Makers of steel office cabinets with sliding doors need a keyed cam lock for each door. Office staff must be able to lock or open it with a quarter turn, put the key in either way up, and take it out whether the door is locked or left open. The cam catches a stud on the frame. With the door open, it must stay where it is left.

The same lock goes into left-hand and right-hand doors. On some cabinets the line from hole to stud runs along or across the hole's flats, on others at 45° to them. Use is indoors and dry. Each lock is sold with two keys, kept together.

The maker is a cabinet hardware firm with die casting, moulding, presswork, turning, milling, plating and assembly. Its suppliers offer fasteners, springs, wire parts, forgings, sintered parts and rubber.

| Target or limit | Value |
|---|---|
| Volume | 200,000 a year |
| Cost to make, with keys | 1.60 EUR at most |
| Door hole (given) | 19.1 mm, flats 16.1 mm apart |
| Door thickness | 1 to 20 mm |
| Face, key out | at most 26 mm across, 8 mm proud |
| Depth behind door's outer face | 42 mm at most |
| Stud (given) | 4 mm thick, parallel to the lock, 31.5 ± 0.3 mm from its axis, spanning 26 to 36 mm behind the door's outer face |
| Swing room | 45 mm radius |
| Pull on stud, straight away from lock | 150 N, nothing bent |
| Torque on key at a stop, or on cam with key out | 1 N m |
| Cam's free movement, key out | 8° at most |
| Push on key | 10 N at most |
| Different keys | 200 at least |
| Mass with keys | 90 g at most |
| Life | 20,000 cycles |

The designer's answer:

**A pull in the plane of the door**

The door slides, so the 150 N runs along the line from the lock's axis to the stud. A plain arm would slide past the stud. I need a hook: a flat cam with a slot open to one edge, which swings over the stud.

The stud is 4 mm thick and may sit 0.3 mm off. Body, plug and cam each have about 0.1 mm of play, so I make the slot 5.7 mm wide, from 28.5 to 34.2 mm off the axis. Its mouth flares to 9.3 mm. The tip ends at 40 mm, inside the 45 mm swing.

The weak section is the strip beside the slot's floor, 4.2 mm wide and 2 mm thick. With the stud on the cam's centreline the lever is 5.4 mm: 150 × 5.4 / 5.9 = 138 MPa, plus 18 MPa of direct pull. With all free turn taken up, about 5.5°, the stud sits 3 mm nearer the mouth and the total rises to about 232 MPa. S355 steel yields at 355 MPa, so 2 mm strip will do.

The body then acts as a cantilever behind a thin door. 150 N × 31 mm is 4.6 N m, and a section modulus of roughly 300 mm³ gives about 15 MPa. Zinc can take that.

**Five wafers inside 15.9 mm**

The hole's flats leave me a body 15.9 mm across. Pin tumblers keep their springs outside the plug. With 2 mm for a driver pin, 2.5 mm for its spring and a 1 mm wall, a central plug shrinks to about 6.5 mm, even with the pins along the shank's longer 17.5 mm axis. An off-centre plug would move the cam off the hole's axis. Wafers carry their springs inside the plug, so the plug can be 12.0 mm across at the tail and 12.7 mm at the flange.

Three cut depths in four places give 81 codes, too few. Five places give 243, or 240 without the three plain ones. Four depths in four places would also do, but within the same 1.1 mm of travel the step falls to 0.37 mm. A wafer one step wrong would then overlap the bore by only 0.08 mm. With a 0.55 mm step, a wrong wafer's corner reaches a radius of 6.6 mm in a bore of 6.35 mm at most.

Each wafer is 0.8 mm brass, 5 mm wide and 11.3 mm long, at a pitch of 2 mm. A side leg sits on the spring. A 0.3 mm barb on the other edge catches a ledge in the plug and stops the wafer 1.2 mm out, 0.05 mm or more short of the channel's floor.

The spring is 1.8 mm across, of 0.2 mm wire with 11 working coils. Its rate is 70,000 × 0.2⁴ / (8 × 1.6³ × 11) = 0.31 N/mm. Fitted at 5.8 mm from a free 6.5 mm, it pushes with about 0.2 N. Its shortest length is about 3.25 mm, clear of solid at 2.6 mm.

The key must come out at both ends of the turn, so the body has two pairs of wafer channels, 90° apart. That also serves both hands of door: the fitter turns the cam over. The pair facing the wide flats leaves the thinnest wall, 0.89 mm just behind the head. To keep that wall I leave the wafers' ends flat, and they stand out 1.1 to 1.2 mm at their edges but only 0.6 to 0.7 mm at the plug's crown.

**Key and stops**

Both edges of the key carry the same cuts, and its section repeats after half a turn, so it works either way up. The cuts' ramps are at 38°. Below about 35° a full-height tooth no longer fits between two deep cuts. With friction at both ramp and slot, 38° jams only above a coefficient of 0.49 (38 + 2 × 26 = 90, tan 26° = 0.49).

The key's 9 mm neck drives the front of the plug. At 1 N m its shear stress is 1000 / (0.29 × 9 × 1.8²) = 118 MPa, which hard brass bears, as it yields near 250 MPa in shear. The stop lug sits right there, under the plug's flange, so a hard turn against it bypasses the slotted middle. The lug meets the body 6.2 mm off the axis with 161 N on about 3 mm², some 50 MPa against about 200 MPa for cast zinc.

With the key out, the wafers take a twist at the cam. The channels' draft lets one touch 0.04 mm before the next, so it may bear it all: 1000 / 6.2 = 161 N, or 269 MPa over the 0.75 × 0.8 mm bar above the window. Bending beside the window comes on top.

**Holding the plug and the cam**

A retaining clip would need a groove and would leave end play. Instead the cam keeps the plug in. An M4 screw clamps it against the plug's rear shoulder, and a stock wave washer between cam and body draws the flange onto its seat with 20 N, more than the key's pull. Its drag is about 20 × 0.2 × 7.1 = 28 N mm, against some 1.4 N mm from the cam's weight, so the cam stays put.

The cam's hole is two 7 mm squares laid 45° apart. The fitter can set it along, across or slanted to the flats.

**Two castings, hardly cut**

Turned brass is the obvious alternative for body and plug. They hold about 50 g of zinc. In brass they would weigh about 63 g and take the lock to 94 g, over the limit, with a thread and slots to cut on every one. Cost and mass both point to zinc die casting.

The body is cast to size, thread included. Its die opens across the wide flats, and the seam lies on two narrow flats below the thread's root, so no flash stands on the thread. About a third of each turn remains, in four arcs. The thread runs up to the head, so the nut can clamp a 1 mm door. Bore and channels open to the front with 0.6° of draft, and the plug tapers alike with 0.1 mm of radial clearance before chrome.

The plug's die opens along the wafers. Only the screw hole is drilled and tapped.

Wafers are pierced and blanked, with one outline and a window punch for each of three depths. All keys start as one brass blank, which is coined, milled to code and nickel plated. The cam is stamped and zinc plated. Nut, screw and washers are bought; springs and key ring are wound from stainless wire.

**Order of assembly**

Springs go into the plug, then the wafers, each held 0.25 mm toward its spring until the barb passes the ledge. The greased plug slides in from the front. Then come nut, wave washer, cam, washer, lock washer and screw. Both keys are tried and wound onto the ring. To fit a door, the cam, wave washer and nut come off and go back on behind it.

**Against the brief**

- Volume: met by tooled processes throughout.
- Cost: not costed, so 1.60 EUR isn't shown; parts, plating and assembly must be priced before release. The cast thread, common wafer outline, single key blank, stock fasteners and missing clip serve it.
- Hole: met, 18.9 mm over the thread and 15.9 mm over the flats.
- Door: met; full thread serves up to 24 mm.
- Face: met, 23 mm across and 6 mm proud.
- Depth: met, 36.9 mm to the screw's head.
- Stud: met; the cam lies 29.9 to 31.9 mm back.
- Swing: met, 40 mm.
- Pull: met by calculation, 232 MPa at worst.
- Torque: met by calculation at the stop; the key-out case is open. The wafer's bending must be worked out, the wafer thickened or its window narrowed if need be, and the result is to be tested.
- Free movement: met while the screw holds the cam, about 3° at the wafers. A cam that slips on its square adds up to 2.5° either way, which uses up the margin, so the screw's tightening torque must be set to hold the cam at 1 N m.
- Quarter turn, key out at both ends, either way up, both hands, slanted holes: met.
- Staying put, door open: met, 28 N mm of drag against 1.4 N mm.
- Keys kept together: met, on one ring.
- Indoors and dry: met; even the unplated wave washer needs no more.
- Key push: to be tested. I estimate 4 N greased; dry, it could exceed 10 N, so either the grease must last for life or the wafer springs must be softer.
- Codes: met, 240.
- Mass: met, 81 g.
- Life: to be tested, above all the soft cam's wear under the wave washer.

Some weak spots stay open. With the right key, the wafers' corners lie 0.08 to 0.23 mm below the plug's surface. The plug's wall beside the rearmost spring seat is only about 0.6 mm. Its die shuts off at just 0.6°, which may wear and flash. Wall and shut-off must be settled with the die casters before tooling. With the cam off, the loaded plug can slide out forwards; it needs a catch, or a warning to the fitter. There is no dust shutter.

design.py (build123d, millimetres) builds the pieces and their assembly, and ends with product, the parts list, where each made piece names the folder of its shop programs. Its other words: bodies: what moves as one, the first standing still; joins: how the copies of a body hold; joints: a tree, each at 0 in the pose drawn; after: joints that move first; holds_by: the pair that keeps a setting, or hand, or load; loose: taken away before the rest moves; flexible: thin and springy; stops: copies that meet at the end of a range; followers: pushed along until they touch; springs: their two ends; order: each copy with the way it comes from, and how far; show: about six seconds of the product at work; stands: false if it is held, hung or bolted down; mounted: what a wall, door or bench holds; in_place: wound, tied or threaded where it sits; carries: the load of its use; yearly: how many are made in a year; spec: the ratings, loads, sizes and flows of such a product; turn: leaves its place by turning; lead: screwed in along its way.

FILE: design.py
"""Wafer cam lock with a hooked cam, and two keys on a ring."""
from math import cos, degrees, radians, sin, tan

from build123d import *


# The lock's axis is z, its front is +z, the head's back is z = 0, and the wafers slide along y.
DRAFT, CAST_R = 0.6, 0.4  # draft of the bore, its channels, the keyway and the slots; inside corners
SLOPE = tan(radians(DRAFT))

# Body: M19 x 1 with flats, for the standard cam lock hole of 19.1 with flats 16.1 apart; the thread is cast, right up to the head
THREAD_D, THREAD_PITCH, SHANK_L = 19, 1, 29
CREST_D, THREAD_DEEP, THREAD_ROOT = 18.9, 0.6, 0.18  # class 6g after plating
FLATS, SEAM_FLATS, SEAM_DRAFT = 15.9, 17.5, 2
HEAD_D, HEAD_H, RIM_H, FACE_D, HEAD_EDGE = 23, 5.5, 1.2, 19.6, 0.4
TAIL_D, TAIL_L = 15.6, 2
POCKET_W, POCKET_L, POCKET_DEEP, POCKET_Z = 4.6, 5, 0.3, -23.8
COUNTERBORE_D = 16.4
BORE_D, SEAT_Z = 12.5, 3.5  # the bore's size is at the channels' rear end
CHANNEL_W, CHANNEL_SPAN, CHANNEL_Z = 5.2, 13.8, -15.5
LUG_W, LUG_R, LUG_H, LUG_PLAY, TURN = 7, 7.8, 2, 0.3, 90  # quarter-turn stop

# Key: x runs from the bow's top to the tip
KEY_T, KEY_L, TIP_W, TIP_BEVEL, TIP_BEVEL_L = 1.8, 47.3, 1.2, 0.3, 1
BOW_L, BOW_W, BOW_END_W, BOW_R, NECK_R = 20.5, 19.4, 17.8, 1.5, 1.2
PANEL_L, PANEL_RIM, PANEL_R, PANEL_DEEP = 16.2, 0.7, 1.5, 0.2
EYE_X, EYE_L, EYE_W = 4.3, 6.2, 3.5
NECK_W, NECK_END, BLADE_W, BLADE_START = 9, 28, 7, 30
SHOULDER_END = NECK_END + (NECK_W - BLADE_W) / 2
REBATE_Y, REBATE_DEEP = 0.9, 0.7
GROOVE_Y, GROOVE_W, GROOVE_DEEP = -0.75, 1, 0.4
RUNOUT_X, RUNOUT_R = 30, 20  # where both run out, in the cutter's arc
# The code gives each cut's depth in steps, from the bow to the tip; both edges are cut alike.
# Five cuts of three depths give 240 codes; each is milled into the same blank, and picks its wafers from the three kinds.
CODE, WAFER_KINDS = (2, 2, 0, 2, 0), ("Shallow wafer", "Middle wafer", "Deep wafer")
CUT_STEP, FIRST_CUT, CUT_PITCH, CUT_FLAT, CUT_R, RAMP = 0.55, 35.4, 2, 0.9, 1, 38
CUTS = [(FIRST_CUT + i * CUT_PITCH, BLADE_W / 2 - depth * CUT_STEP) for i, depth in enumerate(CODE)]
KEY_OUT = 23  # of the key stays in front of the plug

# Plug: it tapers with the bore, and the cam keeps it in
FLANGE_D, FACE_Z, FACE_EDGE, DISH_D = 16, 6, 0.7, 5
KEY_PLAY, WARD_LEAD = 0.1, 1.5
PLUG_PLAY, PLUG_LEAD = 0.1, 0.3
WAVE_D, WAVE_BORE, WAVE_T, WAVE_H = 15.6, 12.8, 0.2, 0.9  # a wave washer, 1.9 high when free, keeps the cam where it is let go
CAM_Z = -SHANK_L - WAVE_H
BOW_Z = FACE_Z + KEY_OUT  # the bow's top, with the key home
KEYWAY_Z = BOW_Z - KEY_L - 0.5
SQUARE, SQUARE_R, SPIGOT_L, SQUARE_PLAY = 7, 1, 1.7, 0.2
SPIGOT_Z = CAM_Z - SPIGOT_L
SCREW_D, TAP_DRILL, TAP_DEEP, DRILL_DEEP = 4, 3.3, 9, 11  # M4 for the cam screw
CORING_Z, CORING_L, CORING_R, SPINE, WEB = -1.8, 4.6, 0.8, 5.8, 1.8

# Wafers and springs; heights are with the wafer flush
WAFER_T, WAFER_W, WAFER_L, WAFER_R, WAFER_PLAY = 0.8, 5, 11.3, 0.3, 0.1
WINDOW_W, WINDOW_TOP, WINDOW_R = 2.6, 4.9, 0.25
LEG_X, LEG_Y, LEG_H = 4.45, 1.6, 1.2  # the leg spans its spring
BARB, BARB_Y, BARB_L = 0.3, 1, 1.5  # it hooks under a ledge of the slot
SIDE_STEP, RELIEF = 0.25, 0.2  # the wafer steps toward its spring as the barb passes the ledge, and is relieved for that below the leg
LIFT = 1.2  # with the key out, the spring lifts the wafer until the barb meets the ledge
SPRING_D, SPRING_WIRE, SPRING_COILS, SPRING_FREE, SPRING_L = 1.8, 0.2, 11, 6.5, 5.8
SPRING_X, SPRING_HOLE = 3.55, 2
SEAT_Y, LEDGE_Y = LEG_Y + LIFT - SPRING_L, BARB_Y + LIFT
WAFER_Z = [BOW_Z - x for x, _ in CUTS]
SIDES = [(-1) ** i for i in range(len(CODE))]  # the springs stand left and right in turn

# Cam
CAM_T, CAM_W, CAM_L, HUB_D, CAM_ANGLE = 2, 15, 40, 16, 45
TIP_X, HOOK_IN, HOOK_OUT, HOOK_DEEP, HOOK_R = 36.5, 28.5, 34.2, 10.8, 1
MOUTH_IN, MOUTH_OUT, BEVEL_L = 26.3, 35.6, 2.2

# Panel nut M19 x 1, washers ISO 7093 and DIN 127 B, screw ISO 7045 M4, and the key ring
NUT_AF, NUT_T, NUT_CORNER, NUT_ANGLE = 22, 3, 2, 37
NUT_BORE, NUT_CREST = 18, 0.28  # class 6H
WASHER_D, WASHER_BORE, WASHER_T = 12, 4.3, 1
LOCK_WASHER_D, LOCK_WASHER_BORE, LOCK_WASHER_T = 7.6, 4.1, 0.9
SCREW_L, SCREW_HEAD_D, SCREW_HEAD_H = 10, 8, 3.1
RING_R, RING_WIRE, RING_TURNS = 11, 0.8, 1.4
RING_PITCH = RING_WIRE + 0.01  # close-wound


def bore_r(z):
    return BORE_D / 2 + (z - CHANNEL_Z) * SLOPE


def make_thread_turn(root, flat):
    """One turn of the thread's groove, which lies bare along the whole shank, or of the nut's ridge in it."""
    deep = THREAD_D / 2 + 0.03 - root
    with BuildPart() as turn:
        with BuildLine():
            Helix(THREAD_PITCH, THREAD_PITCH, root)
        with BuildSketch(Plane.XZ):
            with Locations((root + deep / 2, 0)):
                Trapezoid(flat + 2 * deep * tan(radians(30)), deep, 60, rotation=90)
        sweep(is_frenet=True)
    return turn.part


def make_flats():
    """What the shank loses to its two wide flats, and to two narrow ones that fall away from the parting seam."""
    edge = SEAM_FLATS / 2 - FLATS / 2 * tan(radians(SEAM_DRAFT))
    with BuildPart() as flats:
        with BuildSketch():
            Circle(HEAD_D / 2)
            Polygon((FLATS / 2, edge), (0, SEAM_FLATS / 2), (-FLATS / 2, edge), (-FLATS / 2, -edge), (0, -SEAM_FLATS / 2),
                    (FLATS / 2, -edge), align=None, mode=Mode.SUBTRACT)
        extrude(amount=SHANK_L, both=True)
    return flats.part


def make_bore():
    """Bore and counterbore, a pair of wafer channels to free the key at each end of the turn, and the recess that stops the plug's lug"""
    with BuildPart() as bore:
        with BuildSketch(Plane.XZ):
            Polygon((0, -SHANK_L), (bore_r(-SHANK_L), -SHANK_L), (bore_r(SEAT_Z), SEAT_Z), (COUNTERBORE_D / 2, SEAT_Z),
                    (COUNTERBORE_D / 2, HEAD_H), (0, HEAD_H), align=None)
        revolve(axis=Axis.Z)
        for angle in (0, TURN):
            with BuildSketch(Plane.XY.offset(CHANNEL_Z)):
                RectangleRounded(CHANNEL_W, CHANNEL_SPAN, CAST_R, rotation=angle)
            extrude(amount=SEAT_Z - CHANNEL_Z, taper=-DRAFT)
        with BuildSketch(Plane.XY.offset(SEAT_Z)) as recess:
            Circle(COUNTERBORE_D / 2)
            with Locations((LUG_W / 2, -LUG_W / 2)):
                Rectangle(HEAD_D, HEAD_D, align=(Align.MAX, Align.MIN), mode=Mode.INTERSECT)
            fillet(recess.vertices(), CAST_R)
        extrude(amount=-LUG_H - LUG_PLAY)
    return bore.part


def make_head():
    with BuildPart() as head:
        with BuildSketch(Plane.XZ) as section:
            Polygon((0, 0), (HEAD_D / 2, 0), (HEAD_D / 2, RIM_H), (FACE_D / 2, HEAD_H), (0, HEAD_H), align=None)
            fillet(section.vertices().group_by(Axis.Y)[-1].sort_by(Axis.X)[-1], HEAD_EDGE)
        revolve(axis=Axis.Z)
        with BuildSketch(Plane.XZ):  # its back falls away from the parting seam by the draft
            Polygon((0, 0), (HEAD_D, HEAD_D * SLOPE), (0, HEAD_D), (-HEAD_D, HEAD_D * SLOPE), align=None)
        extrude(amount=HEAD_D, both=True, mode=Mode.INTERSECT)
        add(make_bore(), mode=Mode.SUBTRACT)
        fillet(head.faces().sort_by(Axis.Z)[-1].inner_wires()[0].edges(), HEAD_EDGE)
    return head.part


def make_body():
    with BuildPart() as body:
        with BuildSketch(Plane.XZ):
            Polygon((0, -SHANK_L), (TAIL_D / 2, -SHANK_L), (CREST_D / 2, TAIL_L - SHANK_L), (CREST_D / 2, RIM_H / 2), (0, RIM_H / 2), align=None)
        revolve(axis=Axis.Z)
        add([make_flats(), make_bore()], mode=Mode.SUBTRACT)
        with BuildSketch(Plane((POCKET_DEEP - FLATS / 2, 0, POCKET_Z), (0, 1, 0), (-1, 0, 0))):
            Rectangle(POCKET_W, POCKET_L)
        extrude(amount=POCKET_DEEP, taper=-10, mode=Mode.SUBTRACT)
        with Locations([(0, 0, z) for z in range(-SHANK_L, THREAD_PITCH, THREAD_PITCH)]):
            add(make_thread_turn(CREST_D / 2 - THREAD_DEEP, THREAD_ROOT), mode=Mode.SUBTRACT)
        add(make_head())
    return body.part


def keyway_section(play, ward=1):
    """The blade's section grown by play: a rebate and a groove in each face, the same after half a turn. A ward under 1 is that part of its size."""
    t, w = KEY_T / 2 + play, BLADE_W / 2 + play
    groove, half, rebate = GROOVE_Y + GROOVE_W / 2, ward * (GROOVE_W / 2 - play), w - ward * (BLADE_W / 2 - REBATE_Y)
    side = [(t, -w), (t, groove - half), (t - ward * GROOVE_DEEP, groove - half), (t - ward * GROOVE_DEEP, groove + half), (t, groove + half),
            (t, rebate), (t - ward * REBATE_DEEP, rebate), (t - ward * REBATE_DEEP, w)]
    return side + [(-x, -y) for x, y in side]


def make_keyway():
    """From the front: a dished lead-in, a plain mouth for the key's neck, a seat for its shoulders that also centres the tip, and
    only then the wards, whose fronts are pointed."""
    wards_z = WAFER_Z[0] + CUT_PITCH
    play = lambda z: KEY_PLAY + (z - WAFER_Z[0]) * SLOPE
    with BuildPart() as keyway:
        for z, ward in ((WAFER_Z[0], 1), (wards_z - WARD_LEAD / 2, 1), (wards_z + WARD_LEAD / 2, 0.2)):
            with BuildSketch(Plane.XY.offset(z)):
                Polygon(*keyway_section(play(z), ward), align=None)
        loft(ruled=True)
        seat = play(BOW_Z - NECK_END)
        for z, width in ((wards_z + WARD_LEAD / 2, BLADE_W), (BOW_Z - SHOULDER_END + seat, BLADE_W), (BOW_Z - NECK_END + seat, NECK_W), (FACE_Z, NECK_W)):
            with BuildSketch(Plane.XY.offset(z)):
                Rectangle(KEY_T + 2 * play(z), width + 2 * play(z))
        loft(ruled=True)
        with Locations((0, 0, FACE_Z)):
            Cone(0, DISH_D / 2, DISH_D / 2, align=(Align.CENTER, Align.CENTER, Align.MAX))
    return keyway.part


def make_passage(way):
    """The keyway among the wafers, from the lower ward up (way 1) or from the upper ward down (way -1)."""
    with BuildPart() as passage:
        with BuildSketch(Plane((0, -way * (REBATE_Y + KEY_PLAY), (WAFER_Z[0] + KEYWAY_Z) / 2), (1, 0, 0), (0, way, 0))):
            with Locations((-way * REBATE_DEEP / 2, 0)):
                Rectangle(KEY_T - REBATE_DEEP + 2 * KEY_PLAY, WAFER_Z[0] - KEYWAY_Z)
        extrude(amount=BORE_D, taper=-DRAFT)
    return passage.part


def make_slots(way):
    """The wafers' slots, from above (way 1) or below (way -1). They meet at a ledge for the barb on one side, at the spring's seat on the other."""
    wall, step = WAFER_W / 2 + WAFER_PLAY, -WINDOW_W / 2
    left, right = (-wall, LEG_X + SIDE_STEP) if way > 0 else (-wall - BARB, wall)
    with BuildPart() as slots:
        for z, side in zip(WAFER_Z, SIDES):
            for y, x0, x1 in ((LEDGE_Y, left, step), (SEAT_Y, step, right)):
                with BuildSketch(Plane((0, y, z), (side, 0, 0), (0, way, 0))):
                    with Locations(((x0 + x1) / 2, 0)):
                        Rectangle(x1 - x0, WAFER_T + 2 * WAFER_PLAY)
                    if x1 > SPRING_X:
                        with Locations((SPRING_X, 0)):
                            Circle(SPRING_HOLE / 2)
                extrude(amount=BORE_D, taper=-DRAFT)
    return slots.part


def make_plug(tapped=True):
    with BuildPart() as plug:
        with BuildSketch(Plane.XZ) as section:
            Polygon((0, CAM_Z), (bore_r(CAM_Z) - PLUG_PLAY, CAM_Z), (bore_r(SEAT_Z) - PLUG_PLAY, SEAT_Z), (FLANGE_D / 2, SEAT_Z),
                    (FLANGE_D / 2, FACE_Z), (0, FACE_Z), align=None)
            fillet(section.vertices().group_by(Axis.Y)[-1].sort_by(Axis.X)[-1], FACE_EDGE)
            chamfer(section.vertices().group_by(Axis.Y)[0].sort_by(Axis.X)[-1], PLUG_LEAD)
        revolve(axis=Axis.Z)
        with BuildSketch(Plane.XY.offset(SEAT_Z)):  # stop lug
            Circle(LUG_R)
            Rectangle(LUG_R, LUG_W, align=(Align.MAX, Align.CENTER), mode=Mode.INTERSECT)
        extrude(amount=-LUG_H)
        with BuildSketch(Plane.XY.offset(CAM_Z)):  # drive square
            RectangleRounded(SQUARE - SQUARE_PLAY, SQUARE - SQUARE_PLAY, SQUARE_R, rotation=CAM_ANGLE)
        extrude(amount=-SPIGOT_L)
        add(make_keyway(), mode=Mode.SUBTRACT)
        add([make_passage(1), make_passage(-1), make_slots(1), make_slots(-1)], mode=Mode.SUBTRACT)
        for side in (1, -1):  # cored out on both sides of the keyway's mouth
            with BuildSketch(Plane((0, side * WEB / 2, CORING_Z), (1, 0, 0), (0, side, 0))):
                with GridLocations(SPINE + BORE_D / 2, 0, 2, 1):
                    RectangleRounded(BORE_D / 2, CORING_L, CORING_R)
            extrude(amount=BORE_D / 2, taper=-3, mode=Mode.SUBTRACT)
        if tapped:
            with Locations(Plane((0, 0, SPIGOT_Z), z_dir=(0, 0, -1))):
                CounterBoreHole(TAP_DRILL / 2, SCREW_D / 2, TAP_DEEP, DRILL_DEEP)
    return plug.part


def wafer_sketch(depth):
    """The window's sill rides on a key cut of this depth."""
    with BuildSketch() as wafer:
        with Locations((-WAFER_W / 2, WAFER_L / 2)):
            RectangleRounded(WAFER_W - RELIEF, WAFER_L, WAFER_R, align=(Align.MIN, Align.MAX))
            RectangleRounded(WAFER_W, WAFER_L / 2 - LEG_Y, WAFER_R, align=(Align.MIN, Align.MAX))
        with Locations((-WAFER_W / 2, BARB_Y)):
            Polygon((0, 0), (-BARB, 0), (-BARB, -BARB), (0, -BARB_L), align=None)
        with Locations((0, LEG_Y)):
            Rectangle(LEG_X, LEG_H, align=Align.MIN)
        sill = depth * CUT_STEP - BLADE_W / 2
        with Locations((0, sill)):
            RectangleRounded(WINDOW_W, WINDOW_TOP - sill, WINDOW_R, align=(Align.CENTER, Align.MIN), mode=Mode.SUBTRACT)
    return wafer.sketch


def make_wafer(depth):
    with BuildPart() as wafer:
        extrude(wafer_sketch(depth), WAFER_T / 2, both=True)
    return wafer.part


def make_spring():
    with BuildPart() as spring:
        with BuildSketch():
            Circle(SPRING_D / 2)
            Circle(SPRING_D / 2 - SPRING_WIRE, mode=Mode.SUBTRACT)
        extrude(amount=SPRING_L)
    return spring.part


def cam_sketch():
    w = CAM_W / 2
    with BuildSketch() as cam:
        with BuildLine():
            Polyline((TIP_X, -w), (0, -w), (0, w), (MOUTH_IN, w))
            TangentArc((HOOK_IN, 0), (MOUTH_IN, w), tangent=(0, 1))
            Polyline((HOOK_IN, 0), (HOOK_IN, w - HOOK_DEEP), (HOOK_OUT, w - HOOK_DEEP), (HOOK_OUT, w - BEVEL_L), (MOUTH_OUT, w), (TIP_X, w))
            ThreePointArc((TIP_X, w), (CAM_L, 0), (TIP_X, -w))
        make_face()
        fillet([v for v in cam.vertices() if HOOK_IN <= v.X <= HOOK_OUT and v.Y != 0], HOOK_R)
        Circle(HUB_D / 2)
        for angle in (0, CAM_ANGLE):  # eight points: the fitter sets the cam square to the flats or slanted
            RectangleRounded(SQUARE, SQUARE, SQUARE_R, rotation=angle, mode=Mode.SUBTRACT)
    return cam.sketch


def make_cam():
    with BuildPart() as cam:
        extrude(cam_sketch(), CAM_T, dir=(0, 0, 1))
    return cam.part


def code_ramps():
    """Top and foot of each ramp between the cuts; a foot lies at the end of the deeper cut's flat."""
    run = lambda rise: rise / tan(radians(RAMP))
    ramps = [((BLADE_START, BLADE_W / 2), (BLADE_START + run(BLADE_W / 2 - CUTS[0][1]), CUTS[0][1]))] if CODE[0] else []
    for pair in zip(CUTS, CUTS[1:]):
        (x, y), (top_x, top_y) = sorted(pair, key=lambda cut: cut[1])
        way = (top_x - x) / CUT_PITCH
        if top_y > y:
            ramps.append(((x + way * (CUT_FLAT / 2 + run(top_y - y)), top_y), (x + way * CUT_FLAT / 2, y)))
    return ramps


def blade_edge(cut=True):
    """From the shoulder to the tip, cut to the code or as blanked."""
    last = CUTS[-1][1] if cut else BLADE_W / 2
    code = sorted(point for ramp in code_ramps() for point in ramp) if cut else []
    return [(SHOULDER_END, BLADE_W / 2), *code, (KEY_L - (last - TIP_W / 2) / tan(radians(RAMP)), last), (KEY_L, TIP_W / 2)]


def key_sketch(cut=True):
    edge = [(0, BOW_W / 2), (BOW_L, BOW_END_W / 2), (BOW_L, NECK_W / 2), (NECK_END, NECK_W / 2), *blade_edge(cut)]
    with BuildSketch() as key:
        Polygon(*[(x, -y) for x, y in edge], *edge[::-1], align=None)
        fillet([v for v in key.vertices() if abs(v.Y) > NECK_W / 2 + 1], BOW_R)
        fillet([v for v in key.vertices() if v.X < NECK_END - 1 and abs(v.Y) < NECK_W / 2 + 1], NECK_R)
        if cut:
            fillet([key.vertices().sort_by_distance((x, side * y, 0))[0] for _, (x, y) in code_ramps() for side in (1, -1)], CUT_R)
        with Locations((EYE_X, 0)):
            SlotOverall(EYE_L, EYE_W, rotation=90, mode=Mode.SUBTRACT)
    return key.sketch


def make_coining():
    """What a die strikes into each face of the key: the bow's panel and the tip's bevel."""
    top, end = [(x, BOW_W / 2 - PANEL_RIM - x * (BOW_W - BOW_END_W) / 2 / BOW_L) for x in (PANEL_RIM, PANEL_RIM + PANEL_L)]
    with BuildPart() as coining:
        with BuildSketch(Plane.XY.offset(KEY_T / 2)) as panel:
            Polygon(top, (top[0], -top[1]), (end[0], -end[1]), end, align=None)
            fillet(panel.vertices(), PANEL_R)
        extrude(amount=-PANEL_DEEP)
        with BuildSketch(Plane.XZ):
            with Locations((KEY_L, KEY_T / 2)):
                Polygon((-TIP_BEVEL_L, 0), (TIP_BEVEL_L, -2 * TIP_BEVEL), (TIP_BEVEL_L, 0), align=None)
        extrude(amount=BLADE_W / 2, both=True)
    return coining.part


def make_key():
    with BuildPart() as key:
        extrude(key_sketch(), KEY_T / 2, both=True)
        for face in (Rot(0, 0, 0), Rot(180, 0, 0)):  # the back is like the front
            add(face * make_coining(), mode=Mode.SUBTRACT)
            for y, width, deep in ((REBATE_Y, NECK_W / 2, REBATE_DEEP), (GROOVE_Y, GROOVE_W, GROOVE_DEEP)):
                with BuildSketch(Plane(face * Location(Plane.XZ.offset(-y)))):
                    with Locations((RUNOUT_X + KEY_L / 2, KEY_T / 2 - deep + RUNOUT_R)):
                        SlotCenterToCenter(KEY_L, 2 * RUNOUT_R)
                extrude(amount=-width, mode=Mode.SUBTRACT)
    return key.part


def make_ring():
    with BuildPart() as ring:
        with BuildLine():
            coil = Helix(RING_PITCH, RING_PITCH * RING_TURNS, RING_R, lefthand=True)
        with BuildSketch(Plane(coil @ 0, z_dir=coil % 0)):
            Circle(RING_WIRE / 2)
        sweep(is_frenet=True)
    return ring.part


def make_wave_washer():
    """Three waves, at its working height."""
    turns, wave = [radians(angle) for angle in range(0, 360, 10)], (WAVE_H - WAVE_T) / 2
    rims = [Edge.make_spline([(d / 2 * cos(a), d / 2 * sin(a), wave + wave * cos(3 * a)) for a in turns], periodic=True) for d in (WAVE_BORE, WAVE_D)]
    with BuildPart() as washer:
        extrude(Face.make_surface_from_curves(*rims), amount=WAVE_T, dir=(0, 0, 1))
    return washer.part


def make_nut():
    """With its thread, which runs in the body's cast one."""
    with BuildPart() as nut:
        with BuildSketch() as hexagon:
            RegularPolygon(NUT_AF / 2, 6, major_radius=False)
            fillet(hexagon.vertices(), NUT_CORNER)
            Circle(THREAD_D / 2, mode=Mode.SUBTRACT)
        extrude(amount=2 * NUT_T, both=True)
        with Locations([(0, 0, z + THREAD_PITCH * NUT_ANGLE / 360) for z in range(-THREAD_PITCH, NUT_T + THREAD_PITCH, THREAD_PITCH)]):
            add(make_thread_turn(NUT_BORE / 2, NUT_CREST))
        Cylinder(NUT_AF, NUT_T, align=(Align.CENTER, Align.CENTER, Align.MIN), mode=Mode.INTERSECT)
    return nut.part


def make_washer():
    with BuildPart() as washer:
        with BuildSketch():
            Circle(WASHER_D / 2)
            Circle(WASHER_BORE / 2, mode=Mode.SUBTRACT)
        extrude(amount=WASHER_T)
    return washer.part


def make_lock_washer():
    with BuildPart() as washer:
        with BuildSketch():
            Circle(LOCK_WASHER_D / 2)
            Circle(LOCK_WASHER_BORE / 2, mode=Mode.SUBTRACT)
            Rectangle(LOCK_WASHER_D, 0.3, align=(Align.MIN, Align.CENTER), mode=Mode.SUBTRACT)
        extrude(amount=LOCK_WASHER_T)
    return washer.part

def make_screw():
    with BuildPart() as screw:
        Cylinder(SCREW_HEAD_D / 2, SCREW_HEAD_H, align=(Align.CENTER, Align.CENTER, Align.MIN))
        fillet(screw.edges().sort_by(Axis.Z)[-1], 1.7)
        Cylinder(SCREW_D / 2, SCREW_L, align=(Align.CENTER, Align.CENTER, Align.MAX))
        with BuildSketch(Plane.XY.offset(SCREW_HEAD_H)):  # cross recess
            Rectangle(4.4, 1)
            Rectangle(1, 4.4)
        extrude(amount=-2, mode=Mode.SUBTRACT)
    return screw.part


LOCK = Pos(0, 0, 11.8) * Rot(-5.2, -2.35, 0) * Rot(90, 0, -CAM_ANGLE)
KEY_1 = Pos(-40.3, 5.8, 7.1) * Rot(0, 0, -85.5) * Rot(0, 7, 0) * Rot(14.5, 0, 0)
KEY_2 = Pos(-37.4, 7.4, 5.75) * Rot(0, 0, -44) * Rot(0, 5.5, 0) * Rot(11.5, 0, 0)
RING = Pos(-40.8, 12, 3.5) * Rot(-14.5, 9.5, 144)
WAFERS = [LOCK * Pos(0, LIFT, z) * Rot(0, 90 - 90 * side, 0) for z, side in zip(WAFER_Z, SIDES)]
SPRINGS = [LOCK * Pos(side * SPRING_X, SEAT_Y, z) * Rot(-90, 0, 0) for z, side in zip(WAFER_Z, SIDES)]
CAM = LOCK * Pos(0, 0, CAM_Z - CAM_T) * Rot(0, 0, 180 + CAM_ANGLE)
REAR = CAM * Rot(180, 0, 0)

if __name__ == "__main__":
    wafers, spring, key = [make_wafer(depth) for depth in range(len(WAFER_KINDS))], make_spring(), make_key()
    assembly = Compound(children=[
        LOCK * make_body(),  # Body-1
        LOCK * make_plug(),  # Plug-1
        *[place * wafers[0] for place, depth in zip(WAFERS, CODE) if depth == 0],  # Shallow wafer
        *[place * wafers[1] for place, depth in zip(WAFERS, CODE) if depth == 1],  # Middle wafer
        *[place * wafers[2] for place, depth in zip(WAFERS, CODE) if depth == 2],  # Deep wafer
        *[place * spring for place in SPRINGS],  # Wafer spring
        LOCK * Pos(0, 0, CAM_Z) * make_wave_washer(),  # Wave washer-1
        LOCK * Pos(0, 0, -NUT_T) * Rot(0, 0, NUT_ANGLE) * make_nut(),  # Nut-1
        CAM * make_cam(),  # Cam-1
        REAR * make_washer(),  # Washer-1
        REAR * Pos(0, 0, WASHER_T) * make_lock_washer(),  # Lock washer-1
        REAR * Pos(0, 0, WASHER_T + LOCK_WASHER_T) * make_screw(),  # Cam screw-1
        KEY_1 * key,  # Key-1
        KEY_2 * key,  # Key-2
        RING * make_ring(),  # Key ring-1
    ])


def at(x, y, z, place=LOCK):
    return list((place * Pos(x, y, z)).position)


def way(x, y, z, place=LOCK):
    return list((place * Pos(x, y, z)).position - place.position)


FRONT, BACK, UP = way(0, 0, 1), way(0, 0, -1), way(0, 1, 0)
PACK = [(f"wafer {i + 1}", f"{WAFER_KINDS[depth]}-{CODE[:i + 1].count(depth)}", f"Wafer spring-{i + 1}", WAFER_Z[i], SIDES[i])
        for i, depth in enumerate(CODE)]

CARRY = LOCK * Pos(0, 0, BOW_Z) * Rot(0, 90, 0) * Rot(180, 0, 0) * KEY_2.inverse()
spin = CARRY.wrapped.Transformation().GetRotation()
ABOUT, SWING = (Vector(spin.X(), spin.Y(), spin.Z()) * spin.W()).normalized(), abs(degrees(spin.GetRotationAngle()))
HOME = CARRY.position.dot(ABOUT) / Vector(BACK).dot(ABOUT)
chord = CARRY.position - Vector(BACK) * HOME
PIVOT = (chord + ABOUT.cross(chord) / tan(radians(SWING / 2))) / 2
CLEAR = HOME - (KEY_L - KEY_OUT) - 10
NUT_RUN = [0, 360 * (-CAM_Z - NUT_T) / THREAD_PITCH]
STROKE = [LIFT + (CHANNEL_SPAN - WAFER_L) / 2 + (z - CHANNEL_Z) * SLOPE for z in WAFER_Z]  # from the ledge to the far channel's floor

product = {
    "name": "Wafer cam lock with hooked cam and two keys",
    "yearly": 200000,
    "pieces": {
        "Body": {"folder": "body", "material": "zinc", "finish": "chrome",
                 "threads": [{"male": True, "d": THREAD_D, "pitch": THREAD_PITCH, "from": [0, 0, TAIL_L - SHANK_L], "to": [0, 0, 0]}]},
        "Plug": {"folder": "plug", "material": "zinc", "finish": "chrome"},
        **{kind: {"folder": kind.lower().replace(" ", "_"), "material": "brass C260", "finish": "brass"}
           for depth, kind in enumerate(WAFER_KINDS) if depth in CODE},
        "Wafer spring": {"folder": "wafer_spring", "material": "stainless spring steel 301", "finish": "stainless steel"},
        "Cam": {"folder": "cam", "material": "structural steel S355", "finish": "zinc steel"},
        "Key": {"folder": "key", "material": "brass C260", "finish": "nickel"},
        "Key ring": {"folder": "key_ring", "material": "stainless spring steel 301", "finish": "stainless steel"},
        "Nut": {"bought": "thin panel nut M19x1, hexagon 22, 3 thick, brass", "material": "brass", "finish": "brass", "grams": 3.8,
                "threads": [{"male": False, "d": THREAD_D, "pitch": THREAD_PITCH, "from": [0, 0, 0], "to": [0, 0, NUT_T]}]},
        "Wave washer": {"bought": "wave spring washer for bearing 625, 15.6 x 12.8 x 0.2, 20 N", "material": "spring steel", "finish": "bright steel",
                        "grams": 0.098, "flexible": True},
        "Washer": {"bought": "large or penny washer ISO7093 M4, 12 x 1, zinc steel", "material": "mild steel", "finish": "zinc steel", "grams": 0.77},
        "Lock washer": {"bought": "spring lock washer M4, DIN 127 B, 4.1 x 7.6 x 0.9", "material": "zinc steel", "finish": "zinc steel", "grams": 0.19},
        "Cam screw": {"bought": "ISO7045 M4x10"},
    },
    "bodies": {"frame": ["Body-1", "Wave washer-1"], "plug": ["Plug-1", "Cam-1", "Washer-1", "Lock washer-1", "Cam screw-1"], "nut": ["Nut-1"],
               "keys": ["Key-2", "Key-1", "Key ring-1"],
               **{name: [wafer] for name, wafer, *_ in PACK}},
    "joints": [
        {"name": "turn", "type": "hinge", "on": "frame", "moves": "plug", "at": at(0, 0, 0), "axis": BACK, "range": [0, TURN],
         "after": {"key.turn": SWING, "key.slide": HOME}, "holds_by": ["Wave washer-1", "Cam-1"]},
        {"name": "key", "type": "turn-slide", "on": "plug", "moves": "keys", "at": list(PIVOT), "axis": BACK, "about": list(ABOUT), "loose": True,
         "range": {"slide": [CLEAR, HOME], "turn": [0, SWING]}, "after": {"key.slide": CLEAR, "key.turn": SWING}, "holds_by": "hand"},
        # The nut is loose until it clamps a door, and with the cam off it runs right off the thread
        {"name": "nut", "type": "screw", "on": "frame", "moves": "nut", "at": at(0, 0, 0), "axis": BACK, "pitch": THREAD_PITCH, "range": NUT_RUN},
        *[{"name": name, "type": "slide", "on": "plug", "moves": name, "at": at(0, 0, z), "axis": way(0, -1, 0),
           "range": [0, stroke]} for (name, _, _, z, _), stroke in zip(PACK, STROKE)],
    ],
    "joins": [["Key ring-1", "Key-1", "linked"], ["Key ring-1", "Key-2", "linked"]],
    "stops": [*[{"joint": "turn", "at": end, "between": ["Plug-1", "Body-1"]} for end in (0, TURN)],
              {"joint": "key.slide", "at": HOME, "between": ["Key-2", "Plug-1"]},
              *[{"joint": "nut", "at": end, "between": ["Nut-1", other]} for end, other in zip(NUT_RUN, ("Body-1", "Cam-1"))],
              *[{"joint": name, "at": end, "between": [wafer, other]} for (name, wafer, *_), stroke in zip(PACK, STROKE)
                for end, other in ((0, "Plug-1"), (stroke, "Body-1"))]],
    "followers": [{"joint": name, "between": [wafer, "Key-2"], "toward": -1} for name, wafer, *_ in PACK],
    "springs": [{"copy": spring, "from": ["plug", at(side * SPRING_X, SEAT_Y, z)], "to": [name, at(side * SPRING_X, LEG_Y + LIFT, z)]}
                for name, _, spring, z, side in PACK],
    "order": [
        {"put": ["Body-1"]},
        {"group": "loaded plug", "steps": [
            {"put": ["Plug-1"]},
            {"put": [spring for _, _, spring, *_ in PACK], "from": UP, "travel": 12},
            # pushed aside by the barb's ramp until the barb is past the ledge; the spring, off centre, then hooks it under
            *[{"put": [wafer], "path": [way(side * SIDE_STEP, 0, 0), way(0, 14, 0)]} for _, wafer, _, _, side in PACK]]},
        {"put": ["@loaded plug"], "from": FRONT, "travel": 40},  # wafers and bore carry lithium grease, NLGI 2
        {"put": ["Nut-1"], "from": BACK, "travel": 35, "lead": THREAD_PITCH, "at": at(0, 0, 0)},
        *[{"put": [copy], "from": BACK, "travel": 15} for copy in ("Wave washer-1", "Cam-1", "Washer-1", "Lock washer-1", "Cam screw-1")],
        {"put": ["Key-2"], "from": [0, 0, 1], "travel": 20},
        {"put": ["Key-1"], "from": [0, 0, 1], "travel": 20},
        {"put": ["Key ring-1"], "in_place": "wound"},
    ],
    "show": [{"move": {"key.slide": CLEAR}, "seconds": 0.5}, {"move": {"key.turn": SWING}, "seconds": 1}, {"move": {"key.slide": HOME}, "seconds": 1.3},
             {"move": {"turn": TURN}, "seconds": 1.3}, {"move": {"turn": 0}, "seconds": 1.3}, {"move": {"key.slide": CLEAR}, "seconds": 0.8}],
    "carries": [{"on": ["Cam-1"], "newtons": 150, "way": way(1, 0, 0, CAM)}],
    "spec": {"mates": [["Body-1", "M19x1"]],
             "loads": [{"on": "Cam-1", "newtons": 150, "way": way(1, 0, 0, CAM), "at": at(HOOK_OUT, 0, CAM_T / 2, CAM)}, {"joint": "turn", "newton_metres": 1}],
             "work": [{"drive": "key.slide", "by": "finger", "out": "wafer 5", "travel": LIFT}, {"drive": "turn", "by": "finger", "out": "turn", "travel": TURN}]},
    "stands": False, "mounted": ["Body-1"],
}
